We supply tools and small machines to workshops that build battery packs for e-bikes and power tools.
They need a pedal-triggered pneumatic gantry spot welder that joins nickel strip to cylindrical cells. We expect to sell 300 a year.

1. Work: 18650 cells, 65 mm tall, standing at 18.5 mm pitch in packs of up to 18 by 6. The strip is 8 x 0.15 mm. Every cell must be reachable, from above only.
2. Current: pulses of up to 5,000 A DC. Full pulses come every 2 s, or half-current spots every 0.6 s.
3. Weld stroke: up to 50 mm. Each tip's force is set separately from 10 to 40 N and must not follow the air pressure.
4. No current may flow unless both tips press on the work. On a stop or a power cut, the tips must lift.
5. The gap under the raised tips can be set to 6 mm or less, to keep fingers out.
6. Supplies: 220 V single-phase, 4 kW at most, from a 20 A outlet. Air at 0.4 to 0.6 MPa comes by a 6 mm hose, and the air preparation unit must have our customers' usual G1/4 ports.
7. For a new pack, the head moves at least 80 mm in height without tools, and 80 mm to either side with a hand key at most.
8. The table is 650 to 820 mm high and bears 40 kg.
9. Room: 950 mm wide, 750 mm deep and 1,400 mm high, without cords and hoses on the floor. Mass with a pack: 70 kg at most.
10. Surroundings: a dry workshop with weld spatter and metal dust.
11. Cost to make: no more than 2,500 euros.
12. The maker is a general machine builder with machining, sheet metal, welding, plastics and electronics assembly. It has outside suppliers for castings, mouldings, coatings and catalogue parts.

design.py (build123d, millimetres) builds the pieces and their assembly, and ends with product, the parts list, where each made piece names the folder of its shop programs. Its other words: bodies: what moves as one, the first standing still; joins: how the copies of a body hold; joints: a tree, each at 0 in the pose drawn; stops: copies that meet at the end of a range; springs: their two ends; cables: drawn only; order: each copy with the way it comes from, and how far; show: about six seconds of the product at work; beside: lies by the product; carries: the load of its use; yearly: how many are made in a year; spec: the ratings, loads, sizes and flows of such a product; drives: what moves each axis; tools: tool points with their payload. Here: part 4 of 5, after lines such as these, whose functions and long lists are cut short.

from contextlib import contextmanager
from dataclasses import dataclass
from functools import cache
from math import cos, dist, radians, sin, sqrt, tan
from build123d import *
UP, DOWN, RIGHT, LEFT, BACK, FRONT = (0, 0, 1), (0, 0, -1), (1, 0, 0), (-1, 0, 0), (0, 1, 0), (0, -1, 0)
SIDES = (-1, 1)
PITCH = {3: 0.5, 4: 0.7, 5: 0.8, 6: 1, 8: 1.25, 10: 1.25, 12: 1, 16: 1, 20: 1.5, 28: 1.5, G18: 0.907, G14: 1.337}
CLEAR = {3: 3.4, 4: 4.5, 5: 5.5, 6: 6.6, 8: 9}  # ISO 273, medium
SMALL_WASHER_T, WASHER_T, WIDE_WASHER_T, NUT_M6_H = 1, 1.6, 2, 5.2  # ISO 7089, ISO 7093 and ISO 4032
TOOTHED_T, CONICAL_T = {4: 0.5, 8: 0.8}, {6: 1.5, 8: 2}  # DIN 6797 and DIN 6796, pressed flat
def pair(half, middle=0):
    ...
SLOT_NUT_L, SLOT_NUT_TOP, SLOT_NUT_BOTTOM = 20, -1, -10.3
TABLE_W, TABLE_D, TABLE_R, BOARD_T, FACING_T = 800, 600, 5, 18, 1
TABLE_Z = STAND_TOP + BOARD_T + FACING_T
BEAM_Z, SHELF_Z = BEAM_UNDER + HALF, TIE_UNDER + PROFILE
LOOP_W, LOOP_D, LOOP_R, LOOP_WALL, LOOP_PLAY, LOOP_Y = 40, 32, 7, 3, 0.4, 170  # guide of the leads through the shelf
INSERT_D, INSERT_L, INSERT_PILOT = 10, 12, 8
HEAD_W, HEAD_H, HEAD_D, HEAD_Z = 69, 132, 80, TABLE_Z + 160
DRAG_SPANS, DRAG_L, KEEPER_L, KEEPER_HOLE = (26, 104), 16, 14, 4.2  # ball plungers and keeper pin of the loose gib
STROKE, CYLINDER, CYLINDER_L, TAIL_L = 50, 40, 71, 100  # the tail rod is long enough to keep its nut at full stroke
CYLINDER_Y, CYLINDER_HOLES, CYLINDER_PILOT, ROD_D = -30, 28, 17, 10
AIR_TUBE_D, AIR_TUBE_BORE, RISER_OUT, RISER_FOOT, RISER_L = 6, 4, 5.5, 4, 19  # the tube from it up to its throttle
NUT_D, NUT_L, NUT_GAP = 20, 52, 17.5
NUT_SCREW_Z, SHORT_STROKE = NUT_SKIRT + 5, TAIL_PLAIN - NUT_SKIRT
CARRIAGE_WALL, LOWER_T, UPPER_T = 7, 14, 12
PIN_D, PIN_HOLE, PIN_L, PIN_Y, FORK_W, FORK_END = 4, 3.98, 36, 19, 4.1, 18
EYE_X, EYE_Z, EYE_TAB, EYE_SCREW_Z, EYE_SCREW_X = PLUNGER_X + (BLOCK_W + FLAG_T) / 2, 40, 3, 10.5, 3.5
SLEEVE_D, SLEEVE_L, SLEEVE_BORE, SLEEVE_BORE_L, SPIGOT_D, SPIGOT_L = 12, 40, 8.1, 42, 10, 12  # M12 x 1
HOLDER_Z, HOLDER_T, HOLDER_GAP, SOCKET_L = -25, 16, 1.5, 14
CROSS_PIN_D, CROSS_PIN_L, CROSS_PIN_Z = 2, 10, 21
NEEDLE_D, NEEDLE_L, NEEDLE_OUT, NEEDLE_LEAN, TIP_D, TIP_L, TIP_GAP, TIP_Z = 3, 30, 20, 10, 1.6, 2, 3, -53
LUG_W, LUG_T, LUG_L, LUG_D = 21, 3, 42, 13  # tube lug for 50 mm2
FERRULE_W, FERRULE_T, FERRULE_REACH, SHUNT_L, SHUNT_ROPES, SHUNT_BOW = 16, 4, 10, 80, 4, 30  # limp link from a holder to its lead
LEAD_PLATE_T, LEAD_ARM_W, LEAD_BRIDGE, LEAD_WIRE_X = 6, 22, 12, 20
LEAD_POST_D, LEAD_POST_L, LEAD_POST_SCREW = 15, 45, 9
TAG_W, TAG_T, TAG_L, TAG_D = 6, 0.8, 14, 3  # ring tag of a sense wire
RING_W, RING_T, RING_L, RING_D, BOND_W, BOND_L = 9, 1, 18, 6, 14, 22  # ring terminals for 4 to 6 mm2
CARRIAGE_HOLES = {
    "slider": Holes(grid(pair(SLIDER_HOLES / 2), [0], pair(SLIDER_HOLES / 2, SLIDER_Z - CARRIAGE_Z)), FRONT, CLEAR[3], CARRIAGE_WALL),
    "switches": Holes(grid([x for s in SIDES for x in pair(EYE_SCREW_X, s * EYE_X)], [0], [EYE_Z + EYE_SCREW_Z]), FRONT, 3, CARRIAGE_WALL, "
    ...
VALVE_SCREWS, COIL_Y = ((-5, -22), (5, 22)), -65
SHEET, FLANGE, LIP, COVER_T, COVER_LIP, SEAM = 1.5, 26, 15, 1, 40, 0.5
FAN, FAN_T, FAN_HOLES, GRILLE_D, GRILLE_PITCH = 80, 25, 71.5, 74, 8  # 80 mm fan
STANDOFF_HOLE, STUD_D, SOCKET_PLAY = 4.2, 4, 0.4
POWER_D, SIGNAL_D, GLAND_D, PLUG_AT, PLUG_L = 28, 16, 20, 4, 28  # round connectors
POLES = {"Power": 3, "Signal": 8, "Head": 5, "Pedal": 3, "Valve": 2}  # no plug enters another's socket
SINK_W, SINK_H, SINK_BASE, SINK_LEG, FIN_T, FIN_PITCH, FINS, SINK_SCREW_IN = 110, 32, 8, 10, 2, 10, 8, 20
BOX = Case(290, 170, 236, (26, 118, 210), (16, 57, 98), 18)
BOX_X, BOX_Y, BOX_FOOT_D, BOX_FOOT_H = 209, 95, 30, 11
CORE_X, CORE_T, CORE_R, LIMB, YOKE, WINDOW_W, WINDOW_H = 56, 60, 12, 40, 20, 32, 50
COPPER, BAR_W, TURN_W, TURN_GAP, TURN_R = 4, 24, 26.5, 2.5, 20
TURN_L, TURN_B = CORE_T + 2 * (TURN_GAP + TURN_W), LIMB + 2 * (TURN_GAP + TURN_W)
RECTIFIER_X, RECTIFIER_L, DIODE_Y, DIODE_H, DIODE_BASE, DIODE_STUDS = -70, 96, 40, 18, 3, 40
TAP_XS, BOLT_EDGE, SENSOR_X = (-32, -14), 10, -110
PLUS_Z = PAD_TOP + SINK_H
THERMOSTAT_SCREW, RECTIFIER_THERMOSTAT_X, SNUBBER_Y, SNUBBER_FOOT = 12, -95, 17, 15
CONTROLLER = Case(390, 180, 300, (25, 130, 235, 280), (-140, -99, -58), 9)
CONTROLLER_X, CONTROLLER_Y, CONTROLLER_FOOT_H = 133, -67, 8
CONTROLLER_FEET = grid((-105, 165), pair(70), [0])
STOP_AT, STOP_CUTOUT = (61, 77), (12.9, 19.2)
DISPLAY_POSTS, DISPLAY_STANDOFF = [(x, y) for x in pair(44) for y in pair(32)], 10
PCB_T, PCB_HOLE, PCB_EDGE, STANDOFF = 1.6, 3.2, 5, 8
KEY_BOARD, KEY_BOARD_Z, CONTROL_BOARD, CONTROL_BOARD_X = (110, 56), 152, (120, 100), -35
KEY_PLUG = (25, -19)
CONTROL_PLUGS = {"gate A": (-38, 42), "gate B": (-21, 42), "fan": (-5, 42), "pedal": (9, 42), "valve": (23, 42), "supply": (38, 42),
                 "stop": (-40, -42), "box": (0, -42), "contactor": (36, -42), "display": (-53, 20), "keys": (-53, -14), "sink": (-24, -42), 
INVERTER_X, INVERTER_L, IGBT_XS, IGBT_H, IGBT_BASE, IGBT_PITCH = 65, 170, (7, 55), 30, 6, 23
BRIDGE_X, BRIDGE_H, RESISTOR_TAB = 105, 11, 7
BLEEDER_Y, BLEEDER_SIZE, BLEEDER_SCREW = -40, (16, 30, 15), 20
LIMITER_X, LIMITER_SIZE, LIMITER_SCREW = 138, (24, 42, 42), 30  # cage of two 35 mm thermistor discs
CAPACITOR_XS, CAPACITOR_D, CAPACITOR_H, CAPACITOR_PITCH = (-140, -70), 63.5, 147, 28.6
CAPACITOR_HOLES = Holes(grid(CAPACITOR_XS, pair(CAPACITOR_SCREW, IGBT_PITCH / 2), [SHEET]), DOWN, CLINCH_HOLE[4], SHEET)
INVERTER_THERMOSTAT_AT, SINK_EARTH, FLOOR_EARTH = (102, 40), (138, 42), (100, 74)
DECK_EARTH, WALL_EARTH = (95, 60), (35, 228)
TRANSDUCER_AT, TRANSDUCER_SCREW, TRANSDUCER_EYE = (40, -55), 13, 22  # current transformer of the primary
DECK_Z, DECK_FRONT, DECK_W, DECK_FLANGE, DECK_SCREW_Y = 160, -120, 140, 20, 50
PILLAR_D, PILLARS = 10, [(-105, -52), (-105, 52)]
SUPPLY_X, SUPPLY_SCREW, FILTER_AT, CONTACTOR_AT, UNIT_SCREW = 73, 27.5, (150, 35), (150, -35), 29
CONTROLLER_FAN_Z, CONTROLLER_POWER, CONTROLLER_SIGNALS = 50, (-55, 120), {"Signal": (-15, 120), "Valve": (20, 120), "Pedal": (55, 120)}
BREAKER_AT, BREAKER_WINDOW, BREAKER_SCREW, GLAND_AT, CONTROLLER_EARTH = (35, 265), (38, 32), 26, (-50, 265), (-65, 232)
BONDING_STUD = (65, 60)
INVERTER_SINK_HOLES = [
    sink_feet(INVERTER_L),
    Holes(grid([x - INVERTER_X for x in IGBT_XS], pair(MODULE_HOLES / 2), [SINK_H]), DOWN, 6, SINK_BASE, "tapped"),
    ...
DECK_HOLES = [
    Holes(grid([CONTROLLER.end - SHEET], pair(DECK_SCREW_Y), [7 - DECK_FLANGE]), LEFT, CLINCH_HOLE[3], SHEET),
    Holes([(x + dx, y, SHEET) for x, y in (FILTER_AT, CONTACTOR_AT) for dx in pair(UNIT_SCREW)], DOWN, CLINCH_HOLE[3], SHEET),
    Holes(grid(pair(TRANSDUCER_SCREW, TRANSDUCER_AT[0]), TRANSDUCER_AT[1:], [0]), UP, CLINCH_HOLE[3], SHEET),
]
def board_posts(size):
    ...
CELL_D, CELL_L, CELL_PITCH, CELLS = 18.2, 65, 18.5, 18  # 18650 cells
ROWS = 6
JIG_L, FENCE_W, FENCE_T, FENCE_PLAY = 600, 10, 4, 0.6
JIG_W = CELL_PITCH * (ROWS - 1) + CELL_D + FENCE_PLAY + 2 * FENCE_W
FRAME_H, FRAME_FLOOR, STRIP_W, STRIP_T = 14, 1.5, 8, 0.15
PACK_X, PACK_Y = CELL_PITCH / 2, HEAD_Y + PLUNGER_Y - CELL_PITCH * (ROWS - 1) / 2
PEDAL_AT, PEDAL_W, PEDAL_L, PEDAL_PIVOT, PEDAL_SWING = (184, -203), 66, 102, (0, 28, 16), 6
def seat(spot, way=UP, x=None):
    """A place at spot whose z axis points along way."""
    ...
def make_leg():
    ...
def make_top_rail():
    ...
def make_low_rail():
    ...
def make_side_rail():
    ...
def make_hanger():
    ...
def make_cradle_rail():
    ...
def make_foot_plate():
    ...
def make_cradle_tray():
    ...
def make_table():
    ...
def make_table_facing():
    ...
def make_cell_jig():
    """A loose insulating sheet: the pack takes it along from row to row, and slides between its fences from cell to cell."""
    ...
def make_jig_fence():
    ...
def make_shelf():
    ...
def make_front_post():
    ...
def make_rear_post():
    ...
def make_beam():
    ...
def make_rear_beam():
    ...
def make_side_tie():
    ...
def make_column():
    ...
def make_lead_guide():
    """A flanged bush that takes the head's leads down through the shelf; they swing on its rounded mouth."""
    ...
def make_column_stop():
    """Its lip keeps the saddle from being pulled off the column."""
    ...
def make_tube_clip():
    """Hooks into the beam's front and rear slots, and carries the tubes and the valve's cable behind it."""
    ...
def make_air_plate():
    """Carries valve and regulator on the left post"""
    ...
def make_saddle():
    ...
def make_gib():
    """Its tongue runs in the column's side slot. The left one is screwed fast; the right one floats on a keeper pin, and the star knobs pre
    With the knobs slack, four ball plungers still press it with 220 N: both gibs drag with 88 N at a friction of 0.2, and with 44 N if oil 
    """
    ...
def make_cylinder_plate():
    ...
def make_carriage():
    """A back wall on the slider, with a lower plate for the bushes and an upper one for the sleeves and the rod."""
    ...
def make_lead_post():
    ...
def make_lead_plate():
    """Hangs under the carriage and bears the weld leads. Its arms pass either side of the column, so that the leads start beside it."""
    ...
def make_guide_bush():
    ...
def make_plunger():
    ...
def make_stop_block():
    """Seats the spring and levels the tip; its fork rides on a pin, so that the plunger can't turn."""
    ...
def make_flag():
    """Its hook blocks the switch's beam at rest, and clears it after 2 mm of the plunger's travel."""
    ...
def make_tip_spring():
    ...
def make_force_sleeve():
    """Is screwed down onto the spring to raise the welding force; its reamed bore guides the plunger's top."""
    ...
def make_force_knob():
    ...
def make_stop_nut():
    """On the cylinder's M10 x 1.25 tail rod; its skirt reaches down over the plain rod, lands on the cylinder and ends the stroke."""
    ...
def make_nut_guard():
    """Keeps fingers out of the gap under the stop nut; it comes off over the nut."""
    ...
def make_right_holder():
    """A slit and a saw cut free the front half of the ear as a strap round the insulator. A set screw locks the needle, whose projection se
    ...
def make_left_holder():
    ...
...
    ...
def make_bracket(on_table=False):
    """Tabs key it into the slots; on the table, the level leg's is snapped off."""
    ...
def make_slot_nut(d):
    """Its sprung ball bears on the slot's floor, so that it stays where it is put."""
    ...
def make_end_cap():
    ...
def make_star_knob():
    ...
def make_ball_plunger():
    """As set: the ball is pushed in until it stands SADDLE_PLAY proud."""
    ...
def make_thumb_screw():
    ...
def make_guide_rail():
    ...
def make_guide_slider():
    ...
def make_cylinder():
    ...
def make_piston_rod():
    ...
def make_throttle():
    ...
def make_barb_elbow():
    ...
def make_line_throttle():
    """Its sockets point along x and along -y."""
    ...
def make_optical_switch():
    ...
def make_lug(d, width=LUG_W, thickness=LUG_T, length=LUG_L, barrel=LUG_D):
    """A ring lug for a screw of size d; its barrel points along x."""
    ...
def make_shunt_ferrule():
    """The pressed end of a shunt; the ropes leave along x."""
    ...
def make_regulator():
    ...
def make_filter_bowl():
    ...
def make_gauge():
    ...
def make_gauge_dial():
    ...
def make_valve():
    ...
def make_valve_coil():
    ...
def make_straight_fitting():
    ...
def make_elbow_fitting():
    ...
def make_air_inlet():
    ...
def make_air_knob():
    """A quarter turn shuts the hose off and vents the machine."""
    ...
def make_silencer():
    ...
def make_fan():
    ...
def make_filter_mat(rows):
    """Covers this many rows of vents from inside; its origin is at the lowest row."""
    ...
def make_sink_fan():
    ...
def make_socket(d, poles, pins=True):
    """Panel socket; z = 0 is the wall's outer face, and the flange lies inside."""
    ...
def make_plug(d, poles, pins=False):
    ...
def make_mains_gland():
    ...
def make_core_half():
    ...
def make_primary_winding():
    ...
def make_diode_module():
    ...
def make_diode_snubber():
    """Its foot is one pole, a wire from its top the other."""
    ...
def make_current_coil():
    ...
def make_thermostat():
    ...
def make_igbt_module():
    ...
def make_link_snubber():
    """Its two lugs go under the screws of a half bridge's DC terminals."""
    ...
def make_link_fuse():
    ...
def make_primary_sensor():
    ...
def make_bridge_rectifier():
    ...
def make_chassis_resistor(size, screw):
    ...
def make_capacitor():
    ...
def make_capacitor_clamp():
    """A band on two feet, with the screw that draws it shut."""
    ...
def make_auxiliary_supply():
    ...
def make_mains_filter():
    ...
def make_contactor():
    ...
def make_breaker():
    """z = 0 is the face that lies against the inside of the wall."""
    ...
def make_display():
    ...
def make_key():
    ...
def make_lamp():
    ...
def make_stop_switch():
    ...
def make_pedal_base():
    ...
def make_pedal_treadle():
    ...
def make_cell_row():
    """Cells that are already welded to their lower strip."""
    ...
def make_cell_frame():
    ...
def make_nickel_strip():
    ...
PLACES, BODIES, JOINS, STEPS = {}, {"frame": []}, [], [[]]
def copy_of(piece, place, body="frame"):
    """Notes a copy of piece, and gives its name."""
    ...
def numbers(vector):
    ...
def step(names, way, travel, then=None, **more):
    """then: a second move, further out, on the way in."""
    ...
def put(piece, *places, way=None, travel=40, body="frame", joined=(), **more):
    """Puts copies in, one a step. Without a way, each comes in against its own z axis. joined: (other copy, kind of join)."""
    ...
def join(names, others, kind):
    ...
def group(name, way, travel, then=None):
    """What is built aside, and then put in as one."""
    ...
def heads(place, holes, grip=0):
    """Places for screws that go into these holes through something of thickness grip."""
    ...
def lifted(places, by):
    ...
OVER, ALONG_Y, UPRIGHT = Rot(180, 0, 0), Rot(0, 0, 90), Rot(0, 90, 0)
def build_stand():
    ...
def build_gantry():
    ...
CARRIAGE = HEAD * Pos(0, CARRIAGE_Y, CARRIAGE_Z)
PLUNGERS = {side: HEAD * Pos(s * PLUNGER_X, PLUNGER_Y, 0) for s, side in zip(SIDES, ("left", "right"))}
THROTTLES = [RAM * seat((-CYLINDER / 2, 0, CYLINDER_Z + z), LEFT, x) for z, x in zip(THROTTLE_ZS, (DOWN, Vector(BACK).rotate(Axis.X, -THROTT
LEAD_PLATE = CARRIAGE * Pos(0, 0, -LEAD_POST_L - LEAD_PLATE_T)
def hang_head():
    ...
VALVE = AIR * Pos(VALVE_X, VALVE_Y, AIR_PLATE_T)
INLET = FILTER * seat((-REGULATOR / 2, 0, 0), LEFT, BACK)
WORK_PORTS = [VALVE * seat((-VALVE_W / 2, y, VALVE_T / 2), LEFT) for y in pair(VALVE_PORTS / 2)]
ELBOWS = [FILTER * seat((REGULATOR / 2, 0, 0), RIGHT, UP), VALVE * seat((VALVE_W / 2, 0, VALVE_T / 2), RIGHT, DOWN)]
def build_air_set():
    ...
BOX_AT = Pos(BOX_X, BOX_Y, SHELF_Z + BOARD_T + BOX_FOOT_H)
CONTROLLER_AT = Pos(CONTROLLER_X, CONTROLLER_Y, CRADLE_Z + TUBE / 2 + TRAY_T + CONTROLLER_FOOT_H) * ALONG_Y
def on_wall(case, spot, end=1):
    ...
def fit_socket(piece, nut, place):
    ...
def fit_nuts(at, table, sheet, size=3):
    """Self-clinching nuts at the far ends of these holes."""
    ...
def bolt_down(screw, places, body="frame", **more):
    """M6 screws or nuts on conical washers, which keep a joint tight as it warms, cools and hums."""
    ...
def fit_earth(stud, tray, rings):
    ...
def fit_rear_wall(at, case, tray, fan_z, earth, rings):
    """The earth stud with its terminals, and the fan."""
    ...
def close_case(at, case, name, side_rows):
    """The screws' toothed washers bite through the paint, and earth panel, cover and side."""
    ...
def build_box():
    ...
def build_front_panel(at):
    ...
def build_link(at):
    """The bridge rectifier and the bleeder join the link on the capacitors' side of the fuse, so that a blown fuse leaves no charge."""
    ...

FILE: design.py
def build_controller():
    at = CONTROLLER_AT
    sink, deck, top = at * Pos(INVERTER_X, 0, SHEET), at * Pos(0, 0, DECK_Z), SHEET + SINK_H
    with group("controller", FRONT, 400):
        (tray,) = put("Controller chassis", at)
        fit_nuts(at, CONTROLLER.cover_holes(1), tray)
        fit_nuts(at, [CAPACITOR_HOLES], tray, 4)
        fit_rear_wall(at, CONTROLLER, tray, CONTROLLER_FAN_Z, CONTROLLER_EARTH, [90, 0])
        fit_earth(at * on_wall(CONTROLLER, BONDING_STUD) * Pos(0, 0, -SHEET), tray, [0, 180])
        fit_earth(at * on_wall(CONTROLLER, WALL_EARTH) * OVER, tray, [90, 0])
        fit_earth(at * Pos(*FLOOR_EARTH), tray, [0])
        fit_socket("Power socket", "Power nut", at * on_wall(CONTROLLER, CONTROLLER_POWER))
        for kind, spot in CONTROLLER_SIGNALS.items():
            fit_socket(f"{kind} socket", "Signal nut", at * on_wall(CONTROLLER, spot))
        put("Mains gland", at * on_wall(CONTROLLER, GLAND_AT))
        put("Gland nut", at * on_wall(CONTROLLER, GLAND_AT) * OVER * Pos(0, 0, SHEET))
        put("Inverter sink", sink)
        put("Pan screw M4x10", *heads(sink, INVERTER_SINK_HOLES[0], SHEET))
        put("IGBT module", *[at * Pos(x, 0, top) for x in IGBT_XS])
        bolt_down("Screw M6x16", heads(sink, INVERTER_SINK_HOLES[1], IGBT_BASE))
        put("Bridge rectifier", at * Pos(BRIDGE_X, 0, top))
        put("Screw M5x20", *heads(sink, INVERTER_SINK_HOLES[2], BRIDGE_H))
        put("Inrush limiter", at * Pos(LIMITER_X, 0, top))
        put("Bleeder", at * Pos(BRIDGE_X, BLEEDER_Y, top) * ALONG_Y)
        put("Screw M3x8", *heads(sink, INVERTER_SINK_HOLES[3], 2))
        put("Thermostat", at * Pos(*INVERTER_THERMOSTAT_AT, top) * ALONG_Y)
        put("Pan screw M3x6", *heads(sink, INVERTER_SINK_HOLES[4], 1))
        earth = at * seat((*SINK_EARTH, top), UP, BACK)
        put("Earth terminal", earth)
        put("Lock washer M4", earth * Pos(0, 0, RING_T))
        put("Screw M4x10", earth * Pos(0, 0, RING_T + TOOTHED_T[4]))
        cans = [at * Pos(x, IGBT_PITCH / 2, SHEET) for x in CAPACITOR_XS]
        bands = put("Capacitor clamp", *cans)
        put("Pan screw M4x6", *heads(at, CAPACITOR_HOLES, 1))
        for can, band in zip(cans, bands):
            put("Capacitor", can, joined=(band, "clamp"))
        build_link(at)
        put("Deck pillar", *[at * Pos(x, y, SHEET) for x, y in PILLARS])
        put("Pan screw M4x10", *[at * Pos(x, y, 0) * OVER for x, y in PILLARS])
        with group("deck", FRONT, 30, then=(0, 0, 200)):
            (sheet,) = put("Deck", deck)
            fit_nuts(deck, DECK_HOLES, sheet)
            fit_earth(deck * Pos(*DECK_EARTH), sheet, [0, 180])
            put("Primary sensor", deck * Pos(*TRANSDUCER_AT) * OVER)
            put("Pan screw M3x6", *heads(deck, DECK_HOLES[2], 2))
            posts = [deck * Pos(CONTROL_BOARD_X + x, y) for x, y in board_posts(CONTROL_BOARD)]
            put("Standoff M3x8", *posts, way=DOWN, joined=(sheet, "press"))
            put("Control board", deck * Pos(CONTROL_BOARD_X, 0, STANDOFF))
            put("Auxiliary supply", deck * Pos(SUPPLY_X, 0, SHEET))
            put("Mains filter", deck * Pos(*FILTER_AT, SHEET))
            put("Contactor", deck * Pos(*CONTACTOR_AT, SHEET))
            put("Pan screw M3x6", *lifted(posts, STANDOFF + PCB_T), *heads(deck, DECK_HOLES[1], 2), *[deck * Pos(SUPPLY_X, y) * OVER for y in pair(SUPPLY_SCREW)])
        put("Pan screw M4x10", *[deck * Pos(x, y, SHEET) for x, y in PILLARS])
        put("Pan screw M3x6", *heads(deck, DECK_HOLES[0], SHEET))
        breaker = at * on_wall(CONTROLLER, BREAKER_AT)
        put("Breaker", breaker * Pos(0, 0, -SHEET), way=FRONT)
        put("Pan screw M3x6", *[breaker * Pos(x, 0) for x in pair(BREAKER_SCREW)])
        with group("front panel", FRONT, 40):
            build_front_panel(at)
        close_case(at, CONTROLLER, "Controller", CONTROLLER.vent_rows)
        join(put("Controller foot", *[at * Pos(spot) for spot in CONTROLLER_FEET], way=DOWN, joined=(tray, "glue")), ["Cradle tray-1"], "rests")
    put("Power plug", at * on_wall(CONTROLLER, CONTROLLER_POWER) * Pos(0, 0, PLUG_AT))
    for kind, spot in CONTROLLER_SIGNALS.items():
        put(f"{kind} plug", at * on_wall(CONTROLLER, spot) * Pos(0, 0, PLUG_AT))


PACK, PEDAL = Pos(PACK_X, PACK_Y, TABLE_Z + FACING_T), Pos(*PEDAL_AT, 0)


def set_out_work():
    step([copy_of("Pedal base", PEDAL), copy_of("Pedal treadle", PEDAL, "treadle")], FRONT, 120)
    rows = [PACK * Pos(0, CELL_PITCH * (k - (ROWS - 1) / 2), FRAME_FLOOR) for k in range(ROWS)]
    with group("jig", FRONT, 200):
        (jig,) = put("Cell jig", Pos(0, PACK_Y, TABLE_Z), body="jig")
        put("Jig fence", *[Pos(0, y, TABLE_Z + FACING_T) for y in pair((JIG_W - FENCE_W) / 2, PACK_Y)], body="jig", joined=(jig, "glue"))
    with group("pack", UP, FENCE_T + 1, then=(0, -200, 0)):
        (frame,) = put("Cell frame", PACK, body="pack")
        cells = put("Cell row", *rows, body="pack", joined=(frame, "press"))
        join(put("Cell frame", PACK * Pos(0, 0, CELL_L + 2 * FRAME_FLOOR) * OVER, way=UP, body="pack"), cells, "press")
        for row, name in zip(rows, cells):
            put("Nickel strip", row * Pos(0, 0, CELL_L), body="pack", joined=(name, "rests"))


build_stand()
build_gantry()
hang_head()
build_air_set()
build_box()
build_controller()
set_out_work()

# ================================================================ cables and tubes, all inner runs
LIVE, NEUTRAL, EARTH, PLUS, SHEATH, SIGNAL, AIR_TUBE = "brown plastic", "blue plastic", "green plastic", "red plastic", "black rubber", "grey plastic", "#4a4642 plastic"
MAINS_WIRE, PRIMARY_WIRE, PRIMARY_CABLE, WELD_LEAD, BEND = 3.5, 3.5, 11, 10, 3.1
CABLES = []


def cable(d, finish, *way, at=Location(), body="frame"):
    """A cable from corner to corner, bent to BEND diameters or more. A name among the corners is the body that carries those after it."""
    corners = []
    for item in way:
        if isinstance(item, str):
            body = item
        else:
            corners.append((body, item.position if isinstance(item, Location) else (at * Pos(item)).position))
    runs = [b - a for (_, a), (_, b) in zip(corners, corners[1:])]
    turns = [0, *[tan(radians(a.get_angle(b)) / 2) for a, b in zip(runs, runs[1:])], 0]
    through = [(*corners[0], runs[0])]
    for k, (carrier, point) in enumerate(corners[1:-1], 1):
        room = min(runs[k - 1].length / (turns[k - 1] + turns[k]), runs[k].length / (turns[k] + turns[k + 1]))
        lead = turns[k] * max(BEND * d, min(0.8 * room, (BEND + 0.4 if turns[k] > 0.5 else 15) * d))
        through += [(carrier, point - runs[k - 1].normalized() * lead, runs[k - 1]), (carrier, point + runs[k].normalized() * lead, runs[k])]
    through.append((*corners[-1], runs[-1]))
    CABLES.append({"d": d, "finish": finish, "through": [[carrier, numbers(point), numbers(run.normalized())] for carrier, point, run in through]})


def barrels(piece, length, d):
    return [place * Pos(length - 1, 0, d / 2 + 0.1) for place in PLACES[piece]]

def wire_controller():
    def wire(d, finish, *way):
        cable(d, finish, *way, at=CONTROLLER_AT)

    def from_board(name, d, height, *way, edge=0, pin=0):
        x, y = CONTROL_PLUGS[name][0] + pin, CONTROL_PLUGS[name][1]
        over = [(CONTROL_BOARD_X + x, edge, height), (CONTROL_BOARD_X + x, edge, way[0][2])] if edge else []
        wire(d, SIGNAL, (CONTROL_BOARD_X + x, y, DECK_Z + STANDOFF + PCB_T), (CONTROL_BOARD_X + x, y, height), *over, *way)

    _, to_socket, to_cord, _, _, to_filter, to_deck, to_sink, sink, deck, to_supply = barrels("Earth terminal", RING_L, RING_D)
    minus, plus, phase_a, phase_b = barrels("Ring terminal M5", RING_L, RING_D)
    breaker, studs, tabs, strip, socket, ring = CONTROLLER.end - SHEET - 47, DECK_Z + SHEET + 35, SHEET + SINK_H + 22, DECK_Z + SHEET + 16, CONTROLLER.end - 10, SHEET + SINK_H + IGBT_H + 3.1
    wire(MAINS_WIRE, LIVE, (178, -51, 267), (125, -51, 275), (125, 13, 275), (breaker, 13, 275))  # cord to breaker
    wire(MAINS_WIRE, NEUTRAL, (178, -51, 263), (125, -51, 255), (125, 13, 255), (breaker, 13, 255))
    wire(MAINS_WIRE, EARTH, (178, -48, 265), (158, -40, 265), (158, -20, 232), (188, -20, 232), to_cord)
    wire(MAINS_WIRE, EARTH, to_socket, (189, -65, 200), (160, -79, 175), (160, -79, 145), (160, -63, 120), (socket, -63, 120))
    wire(MAINS_WIRE, EARTH, to_filter, to_filter * Pos(30, 0, 0), (FILTER_AT[0] + 25, FILTER_AT[1], 181))
    wire(MAINS_WIRE, EARTH, to_deck, to_deck * Pos(20, 0, 0), (160, 72, 200), (140, 72, 167), deck * Pos(7, 0, 0), deck)
    wire(2, EARTH, to_supply, to_supply * Pos(9, 0, 0), (71, 60, 196), (80, 43, 196), (80, 43, strip))
    wire(MAINS_WIRE, EARTH, to_sink, to_sink * Pos(21, 0, 0), sink * Pos(15, 0, 0), sink)
    wire(MAINS_WIRE, LIVE, (breaker, 57, 275), (120, 57, 275), (132, 45, 215), (132, 45, studs))  # breaker to filter
    wire(MAINS_WIRE, NEUTRAL, (breaker, 57, 255), (132, 57, 255), (132, 25, 220), (132, 25, studs))
    wire(MAINS_WIRE, LIVE, (168, 45, studs), (168, 45, 220), (168, -45, 220), (168, -45, studs))  # filter to contactor
    wire(MAINS_WIRE, NEUTRAL, (168, 25, studs), (168, 25, 212), (168, -25, 212), (168, -25, studs))
    wire(2, LIVE, (165, 47, 194), (150, 54, 194), (115, 54, 194), (100, 43, 194), (100, 43, strip))  # filter to the 24 V supply
    wire(2, NEUTRAL, (165, 27, 194), (150, 35, 194), (115, 35, 199), (91, 43, 199), (91, 43, strip))
    limiter = SHEET + SINK_H + LIMITER_SIZE[2] + RESISTOR_TAB
    wire(MAINS_WIRE, LIVE, (132, -45, studs), (132, -45, 212), (135, -80, 212), (LIMITER_X, -80, 100), (LIMITER_X, -9, 100), (LIMITER_X, -9, limiter))  # contactor to limiter
    wire(MAINS_WIRE, LIVE, (LIMITER_X, 9, limiter), (LIMITER_X, 9, 100), (114, 9, 100), (114, 9, tabs))  # limiter to bridge
    wire(MAINS_WIRE, NEUTRAL, (132, -25, studs), (132, -25, 222), (114, -78, 222), (114, -78, 80), (114, -9, 80), (114, -9, tabs))
    wire(MAINS_WIRE, PLUS, (96, 9, tabs), (96, 9, 116), (20, 56, 126), plus * Pos(15, 0, 0), plus)  # bridge to DC link
    wire(MAINS_WIRE, SHEATH, (96, -9, tabs), (96, -9, 116), (-21, -32, 110), minus * Pos(14, 0, 0), minus)
    wire(1.6, SHEATH, (96, -9.4, tabs - 3), (96, BLEEDER_Y + 3, tabs - 3))  # bleeder across the link
    wire(1.6, PLUS, (99, 9, tabs - 3), (105, 9, tabs - 3), (105, -26, tabs - 3), (114, BLEEDER_Y + 3, tabs - 3))
    eye = (TRANSDUCER_AT[1], DECK_Z - TRANSDUCER_EYE)
    wire(PRIMARY_WIRE, SHEATH, phase_a, (IGBT_XS[0], -55, ring), (IGBT_XS[0], *eye), (75, *eye), (105, -55, 124), (socket, -55, 124))  # half bridges to the primary's socket
    wire(PRIMARY_WIRE, SHEATH, phase_b, (IGBT_XS[1], -55, ring), (IGBT_XS[1], -55, 116), (socket, -55, 116))
    from_board("primary", 2.5, 202, (TRANSDUCER_AT[0], -81, 150), (TRANSDUCER_AT[0], -70, 150), edge=-81)
    from_board("supply", 3, 200, (55, 43, 200), (55, 43, strip))
    for name, x, z in zip(("gate A", "gate B"), IGBT_XS, (56, 64)):
        from_board(name, 3, 190, (x + 15, 78, z), (x + 15, 56, 50), (x + 15, 44, 50), edge=78)
    from_board("pedal", 3, 190, (120, 78, 120), (150, 55, 120), (socket, 55, 120), edge=78)
    from_board("valve", 3, 190, (100, 78, 135), (150, 20, 120), (socket, 20, 120), edge=78)
    from_board("box", 5, 195, (20, -15, 140), (140, -15, 120), (socket, -15, 120), edge=-78)
    from_board("contactor", 3, 182, (20, -68, 182), (150, -68, 182), (150, -57.5, 182))
    for pin in pair(1.25):
        from_board("fan", 1.6, 190, (180 - pin, 78, 80 + pin), (180 - pin, FAN / 2, 80 + pin), edge=78, pin=pin)
        from_board("stop", 1.6, 190, (-140, -STOP_AT[0], STOP_AT[1] - 2 * pin), (-178.4, -STOP_AT[0], STOP_AT[1] - 2 * pin), edge=-78, pin=1.6 * pin)
        x, y = INVERTER_THERMOSTAT_AT[0] + 3.2 * pin, INVERTER_THERMOSTAT_AT[1] + 14
        from_board("sink", 1.6, 206, (x, 83, 44 + pin), (x, 65, 44), (x, y, 44), edge=83, pin=0.8 * pin)
    from_board("display", 3, 192, (-140, 0, 192), (-176.4, 0, 192))
    key_y, key_z = -KEY_PLUG[0], KEY_BOARD_Z + KEY_PLUG[1]
    from_board("keys", 4, 186, (-166, key_y, 186), (-166, key_y, key_z), (STANDOFF + PCB_T - CONTROLLER.end, key_y, key_z))


def wire_box():
    def wire(d, finish, *way):
        cable(d, finish, *way, at=BOX_AT)

    socket, coil = BOX.end - 10, CORE_X + TURN_L / 2 - 3
    wire(PRIMARY_WIRE, SHEATH, (socket, -5, 48), (coil, -5, 48))  # start of the lower primary
    wire(PRIMARY_WIRE, SHEATH, (coil, 16, 54), (126, 16, 54), (126, 16, 80), (coil, 16, 80))  # series link
    wire(PRIMARY_WIRE, SHEATH, (socket, 5, 48), (123.5, 5, 48), (123.5, 5, 86), (coil, 5, 86))  # end of the upper primary
    wire(MAINS_WIRE, EARTH, barrels("Earth terminal", RING_L, RING_D)[0], (139, -5, 75), (139, -5, 56))
    for s, tag in zip(SIDES, barrels("Sense tag", TAG_L, TAG_D)[2:]):  # snubbers to the anodes
        wire(1.6, PLUS, tag, tag * Pos(10, 0, 0), (RECTIFIER_X, s * SNUBBER_Y, PLUS_Z + COPPER + 10))
    for pin in pair(1):  # fans of the rectifier
        wire(1.6, SIGNAL, (-17, 37, 30 + pin), (-17, 78, 30 + pin), (116, 78, 30 + pin), (122, 47, 40 + pin), (socket, 47, 41 + pin))
        wire(1.6, SIGNAL, (-17, -37, 30 + pin), (-17, -78, 30 + pin), (120, -78, 30 + pin), (120, 10, 24 + pin), (120, 40.5, 44 + pin), (socket, 40.5, 44 + pin))
    for pin in pair(1):  # fan
        wire(1.6, SIGNAL, (socket, 48, 48 + pin), (124 + pin, 48, 48 + pin), (124 + pin, 52, 150), (124 + pin, FAN / 2, 150))
    for s in SIDES:  # thermostat
        wire(1.6, SIGNAL, (RECTIFIER_THERMOSTAT_X - 14, 4 * s, 54), (s - 121, 4 * s, 54), (s - 121, 78, 55 + s), (114, 78, 55 + s), (118, 41 + s, 48 + s), (socket, 41 + s, 48 + s))
    wire(2.5, SIGNAL, (SENSOR_X, 19, 67.5), (SENSOR_X, 78, 67.5), (124, 78, 62), (124, 49, 43), (socket, 49, 43))  # current coil
    wire(4, SIGNAL, (-socket, 45, 22), (-121.5, 45, 22), (-121.5, 79.5, 22), (119, 79.5, 22), (112, 44, 36), (socket, 44, 43))  # the head's signals pass through


def wire_outside():
    box_power, controller_power, head_signal, valve, pedal = lifted([PLACES[piece][0] for piece in ("Power coupler", "Power plug", "Head plug", "Valve plug", "Pedal plug")], PLUG_L)
    box_signal, controller_signal = lifted(PLACES["Signal plug"], PLUG_L)
    level, gland = valve.position.Z, PLACES["Mains gland"][0]
    cable(10, SHEATH, gland * Pos(0, 0, -17), gland * Pos(0, 0, 70), (120, 350, 540), (90, 430, 200), (-60, 455, 5), (-560, 430, 5))  # mains cord, wired to a 20 A outlet
    cable(PRIMARY_CABLE, SHEATH, box_power, box_power * Pos(0, 0, 37), (418, 100, 985), (405, 140, 937), (364, 250, 855), (228, 316, 742), (195, 318, 640), (188, 290, level), controller_power)  # 3 x 4 mm2
    cable(6, SHEATH, box_signal, box_signal * Pos(0, 0, 21), (402, 160, 975), (362, 262, 885), (285, 312, 745), (215, 335, 620), (148, 310, level), controller_signal)
    cable(5, SHEATH, PEDAL * Pos(0, PEDAL_L / 2 + 4, 14), (184, -120, 14), (200, -60, 3), (320, -60, 3), (335, 330, 3), (140, 430, 3), (78, 330, 250), (78, 280, level), pedal)
    cable(4, SIGNAL, VALVE * Pos(-30, COIL_Y, 40), VALVE * Pos(-43, COIL_Y, 40), (-356, -115, 1035), (-385, -100, 1085), (-382, -60, 1105), (-376, -18, 1118), (-320, -20, 1170),
          (382, -20, 1170), (384, -15, 1040), (368, 60, 990), (372, 170, 885), (355, 262, 812), (258, 322, 728), (170, 305, 600), (113, 270, level), valve)

    (to_stand, to_gantry), (stand, gantry) = barrels("Earth terminal", RING_L, RING_D)[3:5], barrels("Bonding terminal", BOND_L, RING_D)
    cable(MAINS_WIRE, EARTH, to_stand, to_stand * Pos(20, 0, 0), (32, 275, 380), stand * Pos(25, 0, 0), stand)
    cable(MAINS_WIRE, EARTH, to_gantry, to_gantry * Pos(150, 0, 0), (250, 262, 450), (290, 262, 690), (366, 308, 718), (368, 306, 758), gantry * Pos(17, 0, 0), gantry)

    inlet = INLET * Pos(20, 0, 10)
    cable(AIR_TUBE_D, AIR_TUBE, inlet, inlet * Pos(25, 0, 0), (-358, 30, 962), (-358, 244, 962), (-335, 242, 900), (-332, 240, 775), (-346, 318, 748), (-290, 262, 620),
          (-290, 262, 60), (-300, 300, 3), (-320, 430, 3), (-560, 419, 3))  # hose from the shop's air line
    supply_out, supply_in = [place * Pos(20, 0, 12) for place in ELBOWS]
    cable(AIR_TUBE_D, AIR_TUBE, supply_out, (-347, -95, 1040), (-362, -65, 1040), (-362, -18, 1040), (-283.5, -18, 1068), supply_in)
    sockets = [THROTTLES[0] * Rot(0, 0, -90) * Pos(20, 0, RISER_OUT), THROTTLES[1] * Pos(20, 0, 8)]
    for k, (port, socket) in enumerate(zip(lifted(WORK_PORTS, 22), sockets)):
        x, z, knee = -49 - 5 * k, BEAM_Z + 8 + 7 * k, (socket * Pos(19 - 4 * k, 0, 0)).position
        cable(AIR_TUBE_D, AIR_TUBE, port, port * Pos(0, 0, 21), (-373, -25, port.position.Z + 10), (-300 - 14 * k, -26.5, z), (-46 + 8 * k, -26.5, z),
              "head", (-52 + 8 * k, -16, 990 - 10 * k), (x, knee.Y, 990 - 10 * k), (x, knee.Y, knee.Z - 18), knee, socket)

    # The leads hang in one free bight from the lead plate to the shelf, laced together with the head's wires: 315 long, of which the farthest corner of the head's travel takes 300
    ferrules, tags = PLACES["Shunt ferrule"], barrels("Sense tag", TAG_L, TAG_D)
    for k, (s, side, lug, end) in enumerate(zip(SIDES, PLUNGERS, barrels("Lug M6", LUG_L, LUG_D), barrels("Lug M8", LUG_L, LUG_D))):
        tip, x = f"{side} tip", s * (WELD_LEAD + 1) / 2
        for rope in range(SHUNT_ROPES):
            across = FERRULE_T * (rope - (SHUNT_ROPES - 1) / 2)
            start, stop = ferrules[2 + k] * Pos(FERRULE_REACH, across, FERRULE_T / 2), ferrules[k] * Pos(FERRULE_REACH, -across, FERRULE_T / 2)
            bow = [[body, numbers(end_at.position), numbers((0, cos(radians(SHUNT_BOW)), rise * sin(radians(SHUNT_BOW))))] for body, end_at, rise in ((tip, start, 1), ("carriage", stop, -1))]
            CABLES.append({"d": FERRULE_T, "finish": "copper", "through": bow})
        dogleg = [end * Pos(32, 0, 0)] if s < 0 else []
        cable(WELD_LEAD, "copper", "carriage", lug, lug * Pos(10, 0, 0), "frame", (x, LOOP_Y, 835), (x, LOOP_Y, end.position.Z), *dogleg, end)

        def onward(x):
            entry = head_signal.position - Vector(UP) * (0.7 * x)
            return "frame", (x, LOOP_Y + 9, 826), (x, LOOP_Y + 9, entry.Z), (x, entry.Y, entry.Z), entry

        cable(2, SHEATH, tip, tags[k], tags[k] * Pos(5, 0, 0), (40 * s, -116, 837), "carriage", (38 * s, -60, 842), (36 * s, -20, 842), *onward(4.5 * s))  # voltage sense
        switch = [CARRIAGE * Pos(x * s, -CARRIAGE_WALL - 2, z) for x, z in ((24, EYE_Z), (24, 30), (30.5, 20), (30.5, -8))]
        switch += [LEAD_PLATE * Pos(LEAD_WIRE_X * s, -LEAD_POST_D / 2, z) for z in (30, -8)]
        cable(2, SIGNAL, "carriage", *switch, (31 * s, -84, 844), (31 * s, -20, 844), *onward(1.5 * s))  # optical switch


wire_controller()
wire_box()
wire_outside()


def placed(piece, shape):
    return [place * shape for place in PLACES[piece]]


if __name__ == "__main__":
    assembly = Compound(children=[
        *placed("Leg", make_leg()),  # Leg
        *placed("Top rail", make_top_rail()),  # Top rail
        *placed("Low rail", make_low_rail()),  # Low rail
        *placed("Side rail", make_side_rail()),  # Side rail
        *placed("Hanger", make_hanger()),  # Hanger
        *placed("Cradle rail", make_cradle_rail()),  # Cradle rail
        *placed("Foot plate", make_foot_plate()),  # Foot plate
        *placed("Cradle tray", make_cradle_tray()),  # Cradle tray
        *placed("Table", make_table()),  # Table
        *placed("Table facing", make_table_facing()),  # Table facing
        *placed("Cell jig", make_cell_jig()),  # Cell jig
        *placed("Jig fence", make_jig_fence()),  # Jig fence
        *placed("Shelf", make_shelf()),  # Shelf
        *placed("Front post", make_front_post()),  # Front post
        *placed("Rear post", make_rear_post()),  # Rear post
        *placed("Beam", make_beam()),  # Beam
        *placed("Rear beam", make_rear_beam()),  # Rear beam
        *placed("Side tie", make_side_tie()),  # Side tie
        *placed("Column", make_column()),  # Column
        *placed("Lead guide", make_lead_guide()),  # Lead guide
        *placed("Column stop", make_column_stop()),  # Column stop
        *placed("Tube clip", make_tube_clip()),  # Tube clip
        *placed("Air plate", make_air_plate()),  # Air plate
        *placed("Saddle", make_saddle()),  # Saddle
        *placed("Gib", make_gib()),  # Gib
        *placed("Cylinder plate", make_cylinder_plate()),  # Cylinder plate
        *placed("Carriage", make_carriage()),  # Carriage
        *placed("Guide bush", make_guide_bush()),  # Guide bush
        *placed("Plunger", make_plunger()),  # Plunger
        *placed("Stop block", make_stop_block()),  # Stop block
        *placed("Flag", make_flag()),  # Flag
        *placed("Tip spring", make_tip_spring()),  # Tip spring
        *placed("Force sleeve", make_force_sleeve()),  # Force sleeve
        *placed("Force knob", make_force_knob()),  # Force knob
        *placed("Stop nut", make_stop_nut()),  # Stop nut
        *placed("Nut guard", make_nut_guard()),  # Nut guard
        *placed("Right holder", make_right_holder()),  # Right holder
        *placed("Left holder", make_left_holder()),  # Left holder
        *placed("Insulator", make_insulator()),  # Insulator
        *placed("Electrode", make_electrode()),  # Electrode
        *placed("Holder leaf", make_holder_leaf()),  # Holder leaf
        *placed("Lead post", make_lead_post()),  # Lead post
        *placed("Lead plate", make_lead_plate()),  # Lead plate
        *placed("Head cover", make_head_cover()),  # Head cover
        *placed("Head side", make_head_side()),  # Head side
        *placed("Head lid", make_head_lid()),  # Head lid
        *placed("Spatter screen", make_spatter_screen()),  # Spatter screen
        *placed("Box chassis", make_box_chassis()),  # Box chassis
        *placed("Box panel", make_box_panel()),  # Box panel
        *placed("Box cover", make_box_cover()),  # Box cover
        *placed("Box side", make_box_side()),  # Box side
        *placed("Insulating pad", make_insulating_pad()),  # Insulating pad
        *placed("Rectifier sink", make_rectifier_sink()),  # Rectifier sink
        *placed("Coil former", make_coil_former()),  # Coil former
        *placed("Coil cushion", make_coil_cushion()),  # Coil cushion
        *placed("Secondary turn", make_secondary_turn()),  # Secondary turn
        *placed("Turn separator", make_turn_separator()),  # Turn separator
        *placed("Diode packer", make_diode_packer()),  # Diode packer
        *placed("Minus bar", make_minus_bar()),  # Minus bar
        *placed("Plus plate", make_plus_plate()),  # Plus plate
        *placed("Core clamp", make_core_clamp()),  # Core clamp
        *placed("Core seat", make_core_seat()),  # Core seat
        *placed("Core pad", make_core_pad()),  # Core pad
        *placed("Tie spacer", make_tie_spacer()),  # Tie spacer
        *placed("Limb sleeve", make_limb_sleeve()),  # Limb sleeve
        *placed("Terminal guard", make_terminal_guard()),  # Terminal guard
        *placed("Controller chassis", make_controller_chassis()),  # Controller chassis
        *placed("Controller panel", make_controller_panel()),  # Controller panel
        *placed("Controller cover", make_controller_cover()),  # Controller cover
        *placed("Controller side", make_controller_side()),  # Controller side
        *placed("Bezel", make_bezel()),  # Bezel
        *placed("Fascia", make_fascia()),  # Fascia
        *placed("Inverter sink", make_inverter_sink()),  # Inverter sink
        *placed("Link bar", make_link_bar()),  # Link bar
        *placed("Capacitor bar", make_capacitor_bar()),  # Capacitor bar
        *placed("Bridge bar", make_bridge_bar()),  # Bridge bar
        *placed("Deck", make_deck()),  # Deck
        *placed("Deck pillar", make_deck_pillar()),  # Deck pillar
        *placed("Control board", make_control_board()),  # Control board
        *placed("Key board", make_key_board()),  # Key board
        *placed("Levelling foot", make_levelling_foot()),  # Levelling foot
        *placed("Wood insert", make_ring(6, INSERT_D, INSERT_L)),  # Wood insert
        *placed("Bracket", make_bracket()),  # Bracket
        *placed("Foot bracket", make_bracket(on_table=True)),  # Foot bracket
        *placed("Slot nut M8", make_slot_nut(8)),  # Slot nut M8
        *placed("Column nut", make_slot_nut(8)),  # Column nut
        *placed("Travel stop", make_slot_nut(8)),  # Travel stop
        *placed("Slot nut M5", make_slot_nut(5)),  # Slot nut M5
        *placed("End cap", make_end_cap()),  # End cap
        *placed("Star knob", make_star_knob()),  # Star knob
        *placed("Ball plunger", make_ball_plunger()),  # Ball plunger
        *placed("Thumb screw", make_thumb_screw()),  # Thumb screw
        *placed("Guide rail", make_guide_rail()),  # Guide rail
        *placed("Guide slider", make_guide_slider()),  # Guide slider
        *placed("Cylinder", make_cylinder()),  # Cylinder
        *placed("Piston rod", make_piston_rod()),  # Piston rod
        *placed("Shoulder screw", make_shoulder_screw()),  # Shoulder screw
        *placed("Throttle", make_throttle()),  # Throttle
        *placed("Barb elbow", make_barb_elbow()),  # Barb elbow
        *placed("Riser tube", make_ring(AIR_TUBE_BORE, AIR_TUBE_D, RISER_L)),  # Riser tube
        *placed("Line throttle", make_line_throttle()),  # Line throttle
        *placed("Optical switch", make_optical_switch()),  # Optical switch
        *placed("Lug M6", make_lug(6)),  # Lug M6
        *placed("Lug M8", make_lug(8)),  # Lug M8
        *placed("Shunt ferrule", make_shunt_ferrule()),  # Shunt ferrule
        *placed("Sense tag", make_lug(3, TAG_W, TAG_T, TAG_L, TAG_D)),  # Sense tag
        *placed("Earth terminal", make_lug(4, RING_W, RING_T, RING_L, RING_D)),  # Earth terminal
        *placed("Bonding terminal", make_lug(8, BOND_W, RING_T, BOND_L, RING_D)),  # Bonding terminal
        *placed("Ring terminal M5", make_lug(5, RING_W, RING_T, RING_L, RING_D)),  # Ring terminal M5
        *placed("Regulator", make_regulator()),  # Regulator
        *placed("Filter bowl", make_filter_bowl()),  # Filter bowl
        *placed("Gauge", make_gauge()),  # Gauge
        *placed("Gauge dial", make_gauge_dial()),  # Gauge dial
        *placed("Valve", make_valve()),  # Valve
        *placed("Valve coil", make_valve_coil()),  # Valve coil
        *placed("Straight fitting", make_straight_fitting()),  # Straight fitting
        *placed("Elbow fitting", make_elbow_fitting()),  # Elbow fitting
        *placed("Air inlet", make_air_inlet()),  # Air inlet
        *placed("Air knob", make_air_knob()),  # Air knob
        *placed("Silencer", make_silencer()),  # Silencer
        *placed("Box foot", make_ring(CLEAR[6], BOX_FOOT_D, BOX_FOOT_H)),  # Box foot
        *placed("Fan", make_fan()),  # Fan
        *placed("Sink fan", make_sink_fan()),  # Sink fan
        *placed("Filter mat 4", make_filter_mat(4)),  # Filter mat 4
        *placed("Filter mat 9", make_filter_mat(9)),  # Filter mat 9
        *placed("Filter mat 15", make_filter_mat(15)),  # Filter mat 15
        *placed("Filter mat 18", make_filter_mat(18)),  # Filter mat 18
        *placed("Power socket", make_socket(POWER_D, POLES["Power"], pins=False)),  # Power socket
        *placed("Power plug", make_plug(POWER_D, POLES["Power"], pins=True)),  # Power plug
        *placed("Power inlet", make_socket(POWER_D, POLES["Power"])),  # Power inlet
        *placed("Power coupler", make_plug(POWER_D, POLES["Power"])),  # Power coupler
        *placed("Signal socket", make_socket(SIGNAL_D, POLES["Signal"])),  # Signal socket
        *placed("Signal plug", make_plug(SIGNAL_D, POLES["Signal"])),  # Signal plug
        *placed("Head socket", make_socket(SIGNAL_D, POLES["Head"])),  # Head socket
        *placed("Head plug", make_plug(SIGNAL_D, POLES["Head"])),  # Head plug
        *placed("Valve socket", make_socket(SIGNAL_D, POLES["Valve"])),  # Valve socket
        *placed("Valve plug", make_plug(SIGNAL_D, POLES["Valve"])),  # Valve plug
        *placed("Pedal socket", make_socket(SIGNAL_D, POLES["Pedal"])),  # Pedal socket
        *placed("Pedal plug", make_plug(SIGNAL_D, POLES["Pedal"])),  # Pedal plug
        *placed("Power nut", make_nut(POWER_D, 3)),  # Power nut
        *placed("Signal nut", make_nut(SIGNAL_D, 3)),  # Signal nut
        *placed("Gland nut", make_nut(GLAND_D, 3)),  # Gland nut
        *placed("Mains gland", make_mains_gland()),  # Mains gland
        *placed("Core half", make_core_half()),  # Core half
        *placed("Primary winding", make_primary_winding()),  # Primary winding
        *placed("Diode module", make_diode_module()),  # Diode module
        *placed("Diode snubber", make_diode_snubber()),  # Diode snubber
        *placed("Current coil", make_current_coil()),  # Current coil
        *placed("Thermostat", make_thermostat()),  # Thermostat
        *placed("IGBT module", make_igbt_module()),  # IGBT module
        *placed("Link snubber", make_link_snubber()),  # Link snubber
        *placed("Link fuse", make_link_fuse()),  # Link fuse
        *placed("Primary sensor", make_primary_sensor()),  # Primary sensor
        *placed("Bridge rectifier", make_bridge_rectifier()),  # Bridge rectifier
        *placed("Inrush limiter", make_chassis_resistor(LIMITER_SIZE, LIMITER_SCREW)),  # Inrush limiter
        *placed("Capacitor", make_capacitor()),  # Capacitor
        *placed("Capacitor clamp", make_capacitor_clamp()),  # Capacitor clamp
        *placed("Bleeder", make_chassis_resistor(BLEEDER_SIZE, BLEEDER_SCREW)),  # Bleeder
        *placed("Auxiliary supply", make_auxiliary_supply()),  # Auxiliary supply
        *placed("Mains filter", make_mains_filter()),  # Mains filter
        *placed("Contactor", make_contactor()),  # Contactor
        *placed("Breaker", make_breaker()),  # Breaker
        *placed("Display", make_display()),  # Display
        *placed("Key", make_key()),  # Key
        *placed("Lamp", make_lamp()),  # Lamp
        *placed("Pedal base", make_pedal_base()),  # Pedal base
        *placed("Pedal treadle", make_pedal_treadle()),  # Pedal treadle
        *placed("Cell row", make_cell_row()),  # Cell row
        *placed("Cell frame", make_cell_frame()),  # Cell frame
        *placed("Nickel strip", make_nickel_strip()),  # Nickel strip
        *placed("Stop switch", make_stop_switch()),  # Stop switch
        *placed("Controller foot", make_round([(0, 0), (0, -CONTROLLER_FOOT_H), (8.4, -CONTROLLER_FOOT_H), (10, 0)])),  # Controller foot
        *placed("Guide pin", make_pin(PIN_D, PIN_L)),  # Guide pin
        *placed("Keeper pin", make_pin(PIN_D, KEEPER_L)),  # Keeper pin
        *placed("Cross pin", make_pin(CROSS_PIN_D, CROSS_PIN_L)),  # Cross pin
        *placed("Earth stud", make_pin(STUD_D, 12)),  # Earth stud
        *placed("Clinch nut M3", make_clinch_nut(3, 6.3, 1.5)),  # Clinch nut M3
        *placed("Clinch nut M4", make_clinch_nut(4, 7.9, 2)),  # Clinch nut M4
        *placed("Clinch nut M6", make_clinch_nut(6, 11, 4)),  # Clinch nut M6
        *placed("Standoff M3x8", make_ring(3, STANDOFF_HOLE, STANDOFF)),  # Standoff M3x8
        *placed("Standoff M3x10", make_ring(3, STANDOFF_HOLE, DISPLAY_STANDOFF)),  # Standoff M3x10
        *placed("Washer M5", make_ring(5.3, 10, SMALL_WASHER_T)),  # Washer M5
        *placed("Washer M6", make_ring(6.4, 12, WASHER_T)),  # Washer M6
        *placed("Wide washer M8", make_ring(8.4, 24, WIDE_WASHER_T)),  # Wide washer M8
        *placed("Conical washer M6", make_ring(6.4, 14, CONICAL_T[6])),  # Conical washer M6
        *placed("Conical washer M8", make_ring(8.4, 18, CONICAL_T[8])),  # Conical washer M8
        *placed("Lock washer M8", make_ring(8.4, 15, TOOTHED_T[8])),  # Lock washer M8
        *placed("Weld nut M8", make_weld_nut()),  # Weld nut M8
        *placed("Tube plug", make_tube_plug()),  # Tube plug
        *placed("Lock washer M4", make_ring(4.3, 8, TOOTHED_T[4])),  # Lock washer M4
        *placed("Nut M4", make_nut(4, 3.2)),  # Nut M4
        *placed("Nut M5", make_nut(5, 4.7)),  # Nut M5
        *placed("Nut M6", make_nut(6, NUT_M6_H)),  # Nut M6
        *placed("Nut M8", make_nut(8, 6.8)),  # Nut M8
        *placed("Lock nut M8", make_lock_nut()),  # Lock nut M8
        *placed("Nut lock screw", make_set_screw(4, 5)),  # Nut lock screw
        *placed("Drag screw", make_set_screw(4, 6)),  # Drag screw
        *placed("Case screw", make_pan_screw(3, 6)),  # Case screw
        *placed("Box screw", make_flanged_screw(6, 35)),  # Box screw
        *placed("Cover screw", make_button_screw(3, 6)),  # Cover screw
        *placed("Bezel screw", make_pan_screw(2.2, 6.5, pointed=True)),  # Bezel screw
        *placed("Fan screw", make_pan_screw(5, 12)),  # Fan screw
        *placed("Screw M3x8", make_cap_screw(3, 8)),  # Screw M3x8
        *placed("Screw M3x10", make_cap_screw(3, 10)),  # Screw M3x10
        *placed("Screw M3x16", make_cap_screw(3, 16)),  # Screw M3x16
        *placed("Screw M3x25", make_cap_screw(3, 25)),  # Screw M3x25
        *placed("Screw M4x10", make_cap_screw(4, 10)),  # Screw M4x10
        *placed("Screw M4x12", make_cap_screw(4, 12)),  # Screw M4x12
        *placed("Screw M5x16", make_cap_screw(5, 16)),  # Screw M5x16
        *placed("Screw M5x20", make_cap_screw(5, 20)),  # Screw M5x20
        *placed("Screw M5x60", make_cap_screw(5, 60)),  # Screw M5x60
        *placed("Screw M6x12", make_cap_screw(6, 12)),  # Screw M6x12
        *placed("Screw M6x16", make_cap_screw(6, 16)),  # Screw M6x16
        *placed("Screw M6x130", make_cap_screw(6, 130)),  # Screw M6x130
        *placed("Screw M8x16", make_cap_screw(8, 16)),  # Screw M8x16
        *placed("Screw M8x40", make_cap_screw(8, 40)),  # Screw M8x40
        *placed("Pan screw M3x4", make_pan_screw(3, 4)),  # Pan screw M3x4
        *placed("Pan screw M3x6", make_pan_screw(3, 6)),  # Pan screw M3x6
        *placed("Pan screw M3x10", make_pan_screw(3, 10)),  # Pan screw M3x10
        *placed("Pan screw M4x6", make_pan_screw(4, 6)),  # Pan screw M4x6
        *placed("Pan screw M4x10", make_pan_screw(4, 10)),  # Pan screw M4x10
        *placed("Pan screw M5x10", make_pan_screw(5, 10)),  # Pan screw M5x10
        *placed("Pan screw M5x12", make_pan_screw(5, 12)),  # Pan screw M5x12
        *placed("Sunk screw M4x12", make_sunk_screw(4, 12)),  # Sunk screw M4x12
        *placed("Sunk screw M4x16", make_sunk_screw(4, 16)),  # Sunk screw M4x16
        *placed("Sunk screw M5x16", make_sunk_screw(5, 16)),  # Sunk screw M5x16
        *placed("Sunk screw M8x30", make_sunk_screw(8, 30)),  # Sunk screw M8x30
        *placed("Button screw M8x20", make_button_screw(8, 20)),  # Button screw M8x20
        *placed("Set screw M4x4", make_set_screw(4, 4)),  # Set screw M4x4
        *placed("Set screw M4x6", make_set_screw(4, 6)),  # Set screw M4x6
        *placed("Set screw M8x12", make_set_screw(8, 12)),  # Set screw M8x12
        *placed("Bolt M6x12", make_hex_bolt(6, 12)),  # Bolt M6x12
        *placed("Bolt M6x16", make_hex_bolt(6, 16)),  # Bolt M6x16
        *placed("Bolt M6x20", make_hex_bolt(6, 20)),  # Bolt M6x20
        *placed("Bolt M6x30", make_hex_bolt(6, 30)),  # Bolt M6x30
        *placed("Bolt M8x12", make_hex_bolt(8, 12)),  # Bolt M8x12
        *placed("Bolt M8x16", make_hex_bolt(8, 16)),  # Bolt M8x16
    ])

# ================================================================ the product
S235, DC01, BRASS, BRONZE, LAMINATE = "mild steel S235", "steel DC01", "brass C360", "phosphor bronze", "phenolic laminate"
ALU, ALU_SHEET, EXTRUDED = "aluminium 6061-T6", "aluminium 5052-H32", "aluminium 6063-T6"
BLACK, WHITE, GREY, PALE = "#1b181c paint", "#eceef0 paint", "#8c8c8a paint", "#c3cbc2 paint"
SILVER, ANODISED, BROWN, DARK = "aluminium", "black anodised aluminium", "#8a6a44 plastic", "black plastic"
GUIDE = "miniature linear ball guide MGN12H, rail 100"
AIR_CYLINDER = "compact double-acting air cylinder, bore 25, stroke 50, through rod extended to 100, M5 side ports, M5 threads in both ends, NBR seals"
FILTER_REGULATOR = "air filter-regulator AFR2000, G1/4, 0.05 to 0.85 MPa"
GAUGE = "pressure gauge 38, G1/8, 0 to 1 MPa"
SOLENOID_VALVE = "5/2 solenoid valve 4V210-08, spring return, 24 V 3 W"
HAND_VALVE = "3/2 shut-off and exhaust hand valve, quarter turn with detents, 6 mm tube to G1/4"
FOOT_SWITCH = "foot switch with return spring, 24 V 1 A"
POWER_LINE = "round M28, keyed, 2 poles and leading earth, 500 V 50 A"
ORIGIN = [(0, 0, 0)]


def made(folder, material, finish, **more):
    return {"folder": folder, "material": material, "finish": finish, **more}


def bought(name, finish, material, grams, *threads, **more):
    return {"bought": name, "finish": finish, "material": material, "grams": grams, "threads": sum(threads, []), **more}


def male(d, start, end, pitch=None):
    return [{"male": True, "d": d, "pitch": pitch or PITCH[d], "from": [0, 0, start], "to": [0, 0, end]}]


def female(spots, way, d, depth):
    return [{"male": False, "d": d, "pitch": PITCH[d], "from": numbers(spot), "to": numbers(Vector(spot) + Vector(way) * depth)} for spot in spots]


def slot_nut(d):
    return bought(f"sliding T-slot nut M{d}, slot 8, with sprung ball and earthing ridges", "zinc steel", "steel", 18, female([(0, 0, SLOT_NUT_TOP)], DOWN, d, SLOT_NUT_TOP - SLOT_NUT_BOTTOM))


def signal_connector(kind):
    rating = f"M16, {POLES[kind]} poles, 60 V 3 A"
    return {f"{kind} socket": bought(f"keyed round panel socket {rating}", "nickel", "zinc", 10, male(SIGNAL_D, 0, 10)),
            f"{kind} plug": bought(f"keyed round cable plug {rating}", DARK, "zinc", 18, female(ORIGIN, UP, SIGNAL_D, 6))}


def joint(name, kind, on, moves, place, axis, travel, **more):
    return {"name": name, "type": kind, "on": on, "moves": moves, "at": numbers(place.position), "axis": axis, "range": list(travel), **more}


CORNER_BRACKET = bought("cast corner bracket 4040, slot 8, with snap-off tabs", SILVER, "aluminium", 45)

NUT_TURNS = [(stroke - NUT_GAP) * 360 / PITCH[ROD_D] for stroke in (SHORT_STROKE, STROKE)]
TOUCH = round(HEAD_Z + HOLDER_Z + TIP_Z - (PACK.position.Z + FRAME_FLOOR + CELL_L + STRIP_T), 2)
PRESSED = {"pedal": PEDAL_SWING, "stroke": NUT_GAP, "left plunger": NUT_GAP - TOUCH, "right plunger": NUT_GAP - TOUCH}
LANDED = {**PRESSED, "stroke": TOUCH, "left plunger": 0, "right plunger": 0}
ONE_WELD = [{"move": move, "seconds": seconds} for move, seconds in ((LANDED, 0.15), (PRESSED, 0.1), (LANDED, 0.1), (dict.fromkeys(PRESSED, 0), 0.15))]
LOOSE = {"lower clamp": 180, "upper clamp": 180}

product = {
    "name": "Pneumatic gantry spot welder for battery packs",
    "yearly": 300,
    "pieces": {
        "Leg": made("leg", S235, BLACK),
        "Top rail": made("top_rail", S235, BLACK),
        "Low rail": made("low_rail", S235, BLACK),
        "Side rail": made("side_rail", S235, BLACK),
        "Hanger": made("hanger", S235, BLACK),
        "Cradle rail": made("cradle_rail", S235, BLACK),
        "Foot plate": made("foot_plate", S235, BLACK),
        "Cradle tray": made("cradle_tray", S235, BLACK),
        "Table": made("table", "plywood", PALE),
        "Table facing": made("table_facing", LAMINATE, "#5c8573 plastic"),
        "Cell jig": made("cell_jig", LAMINATE, "#5c8573 plastic"),
        "Jig fence": made("jig_fence", LAMINATE, "#5c8573 plastic"),
        "Shelf": made("shelf", "plywood", PALE),
        "Front post": made("front_post", EXTRUDED, SILVER),
        "Rear post": made("rear_post", EXTRUDED, SILVER),
        "Beam": made("beam", EXTRUDED, SILVER),
        "Rear beam": made("rear_beam", EXTRUDED, SILVER),
        "Side tie": made("side_tie", EXTRUDED, SILVER),
        "Column": made("column", EXTRUDED, SILVER),
        "Lead guide": made("lead_guide", "PA12", "white plastic"),
        "Column stop": made("column_stop", ALU_SHEET, SILVER),
        "Tube clip": made("tube_clip", "PA12", "white plastic", flexible=True),
        "Air plate": made("air_plate", ALU_SHEET, BLACK),
        "Saddle": made("saddle", ALU, ANODISED),
        "Gib": made("gib", BRASS, "brass"),
        "Cylinder plate": made("cylinder_plate", ALU, SILVER),
        "Carriage": made("carriage", ALU, SILVER, threads=female(CARRIAGE_HOLES["sleeves"].spots, UP, SLEEVE_D, UPPER_T)),
        "Guide bush": made("guide_bush", BRONZE, "bronze"),
        "Plunger": made("plunger", "tool steel O1", "steel"),
        "Stop block": made("stop_block", BRASS, "brass"),
        "Flag": made("flag", "stainless steel 304", "stainless steel"),
        "Tip spring": made("tip_spring", "spring steel", "blackened steel"),
        "Force sleeve": made("force_sleeve", BRONZE, "bronze", threads=male(SLEEVE_D, 0, SLEEVE_L)),
        "Force knob": made("force_knob", ALU, SILVER),
        "Stop nut": made("stop_nut", "free-cutting steel 11SMnPb30", "zinc steel"),
        "Nut guard": made("nut_guard", "PA12", "white plastic"),
        "Right holder": made("right_holder", BRASS, "brass"),
        "Left holder": made("left_holder", BRASS, "brass"),
        "Insulator": made("insulator", LAMINATE, BROWN),
        "Electrode": made("electrode", "copper CuCr1Zr", "copper"),
        "Holder leaf": made("holder_leaf", LAMINATE, BROWN),
        "Lead post": made("lead_post", LAMINATE, BROWN),
        "Lead plate": made("lead_plate", LAMINATE, BROWN),
        "Head cover": made("head_cover", DC01, BLACK),
        "Head side": made("head_side", DC01, BLACK),
        "Head lid": made("head_lid", ALU_SHEET, BLACK),
        "Spatter screen": made("spatter_screen", "PC", "#dbe6ea plastic"),
        "Box chassis": made("box_chassis", DC01, WHITE),
        "Box panel": made("box_panel", DC01, GREY),
        "Box cover": made("box_cover", DC01, WHITE),
        "Box side": made("box_side", DC01, WHITE),
        "Insulating pad": made("insulating_pad", LAMINATE, BROWN),
        "Rectifier sink": made("rectifier_sink", EXTRUDED, SILVER),
        "Coil former": made("coil_former", "PBT-GF30", "white plastic"),
        "Coil cushion": made("coil_cushion", "rubber", "black rubber"),
        "Secondary turn": made("secondary_turn", "copper", "copper"),
        "Turn separator": made("turn_separator", LAMINATE, BROWN),
        "Diode packer": made("diode_packer", "copper", "copper"),
        "Minus bar": made("minus_bar", "copper", "copper"),
        "Plus plate": made("plus_plate", "copper", "copper"),
        "Core clamp": made("core_clamp", S235, "zinc steel"),
        "Core seat": made("core_seat", LAMINATE, BROWN),
        "Core pad": made("core_pad", "rubber", "black rubber"),
        "Tie spacer": made("tie_spacer", S235, "zinc steel"),
        "Limb sleeve": made("limb_sleeve", "PA12", "white plastic"),
        "Terminal guard": made("terminal_guard", LAMINATE, BROWN),
        "Controller chassis": made("controller_chassis", DC01, GREY),
        "Controller panel": made("controller_panel", DC01, GREY),
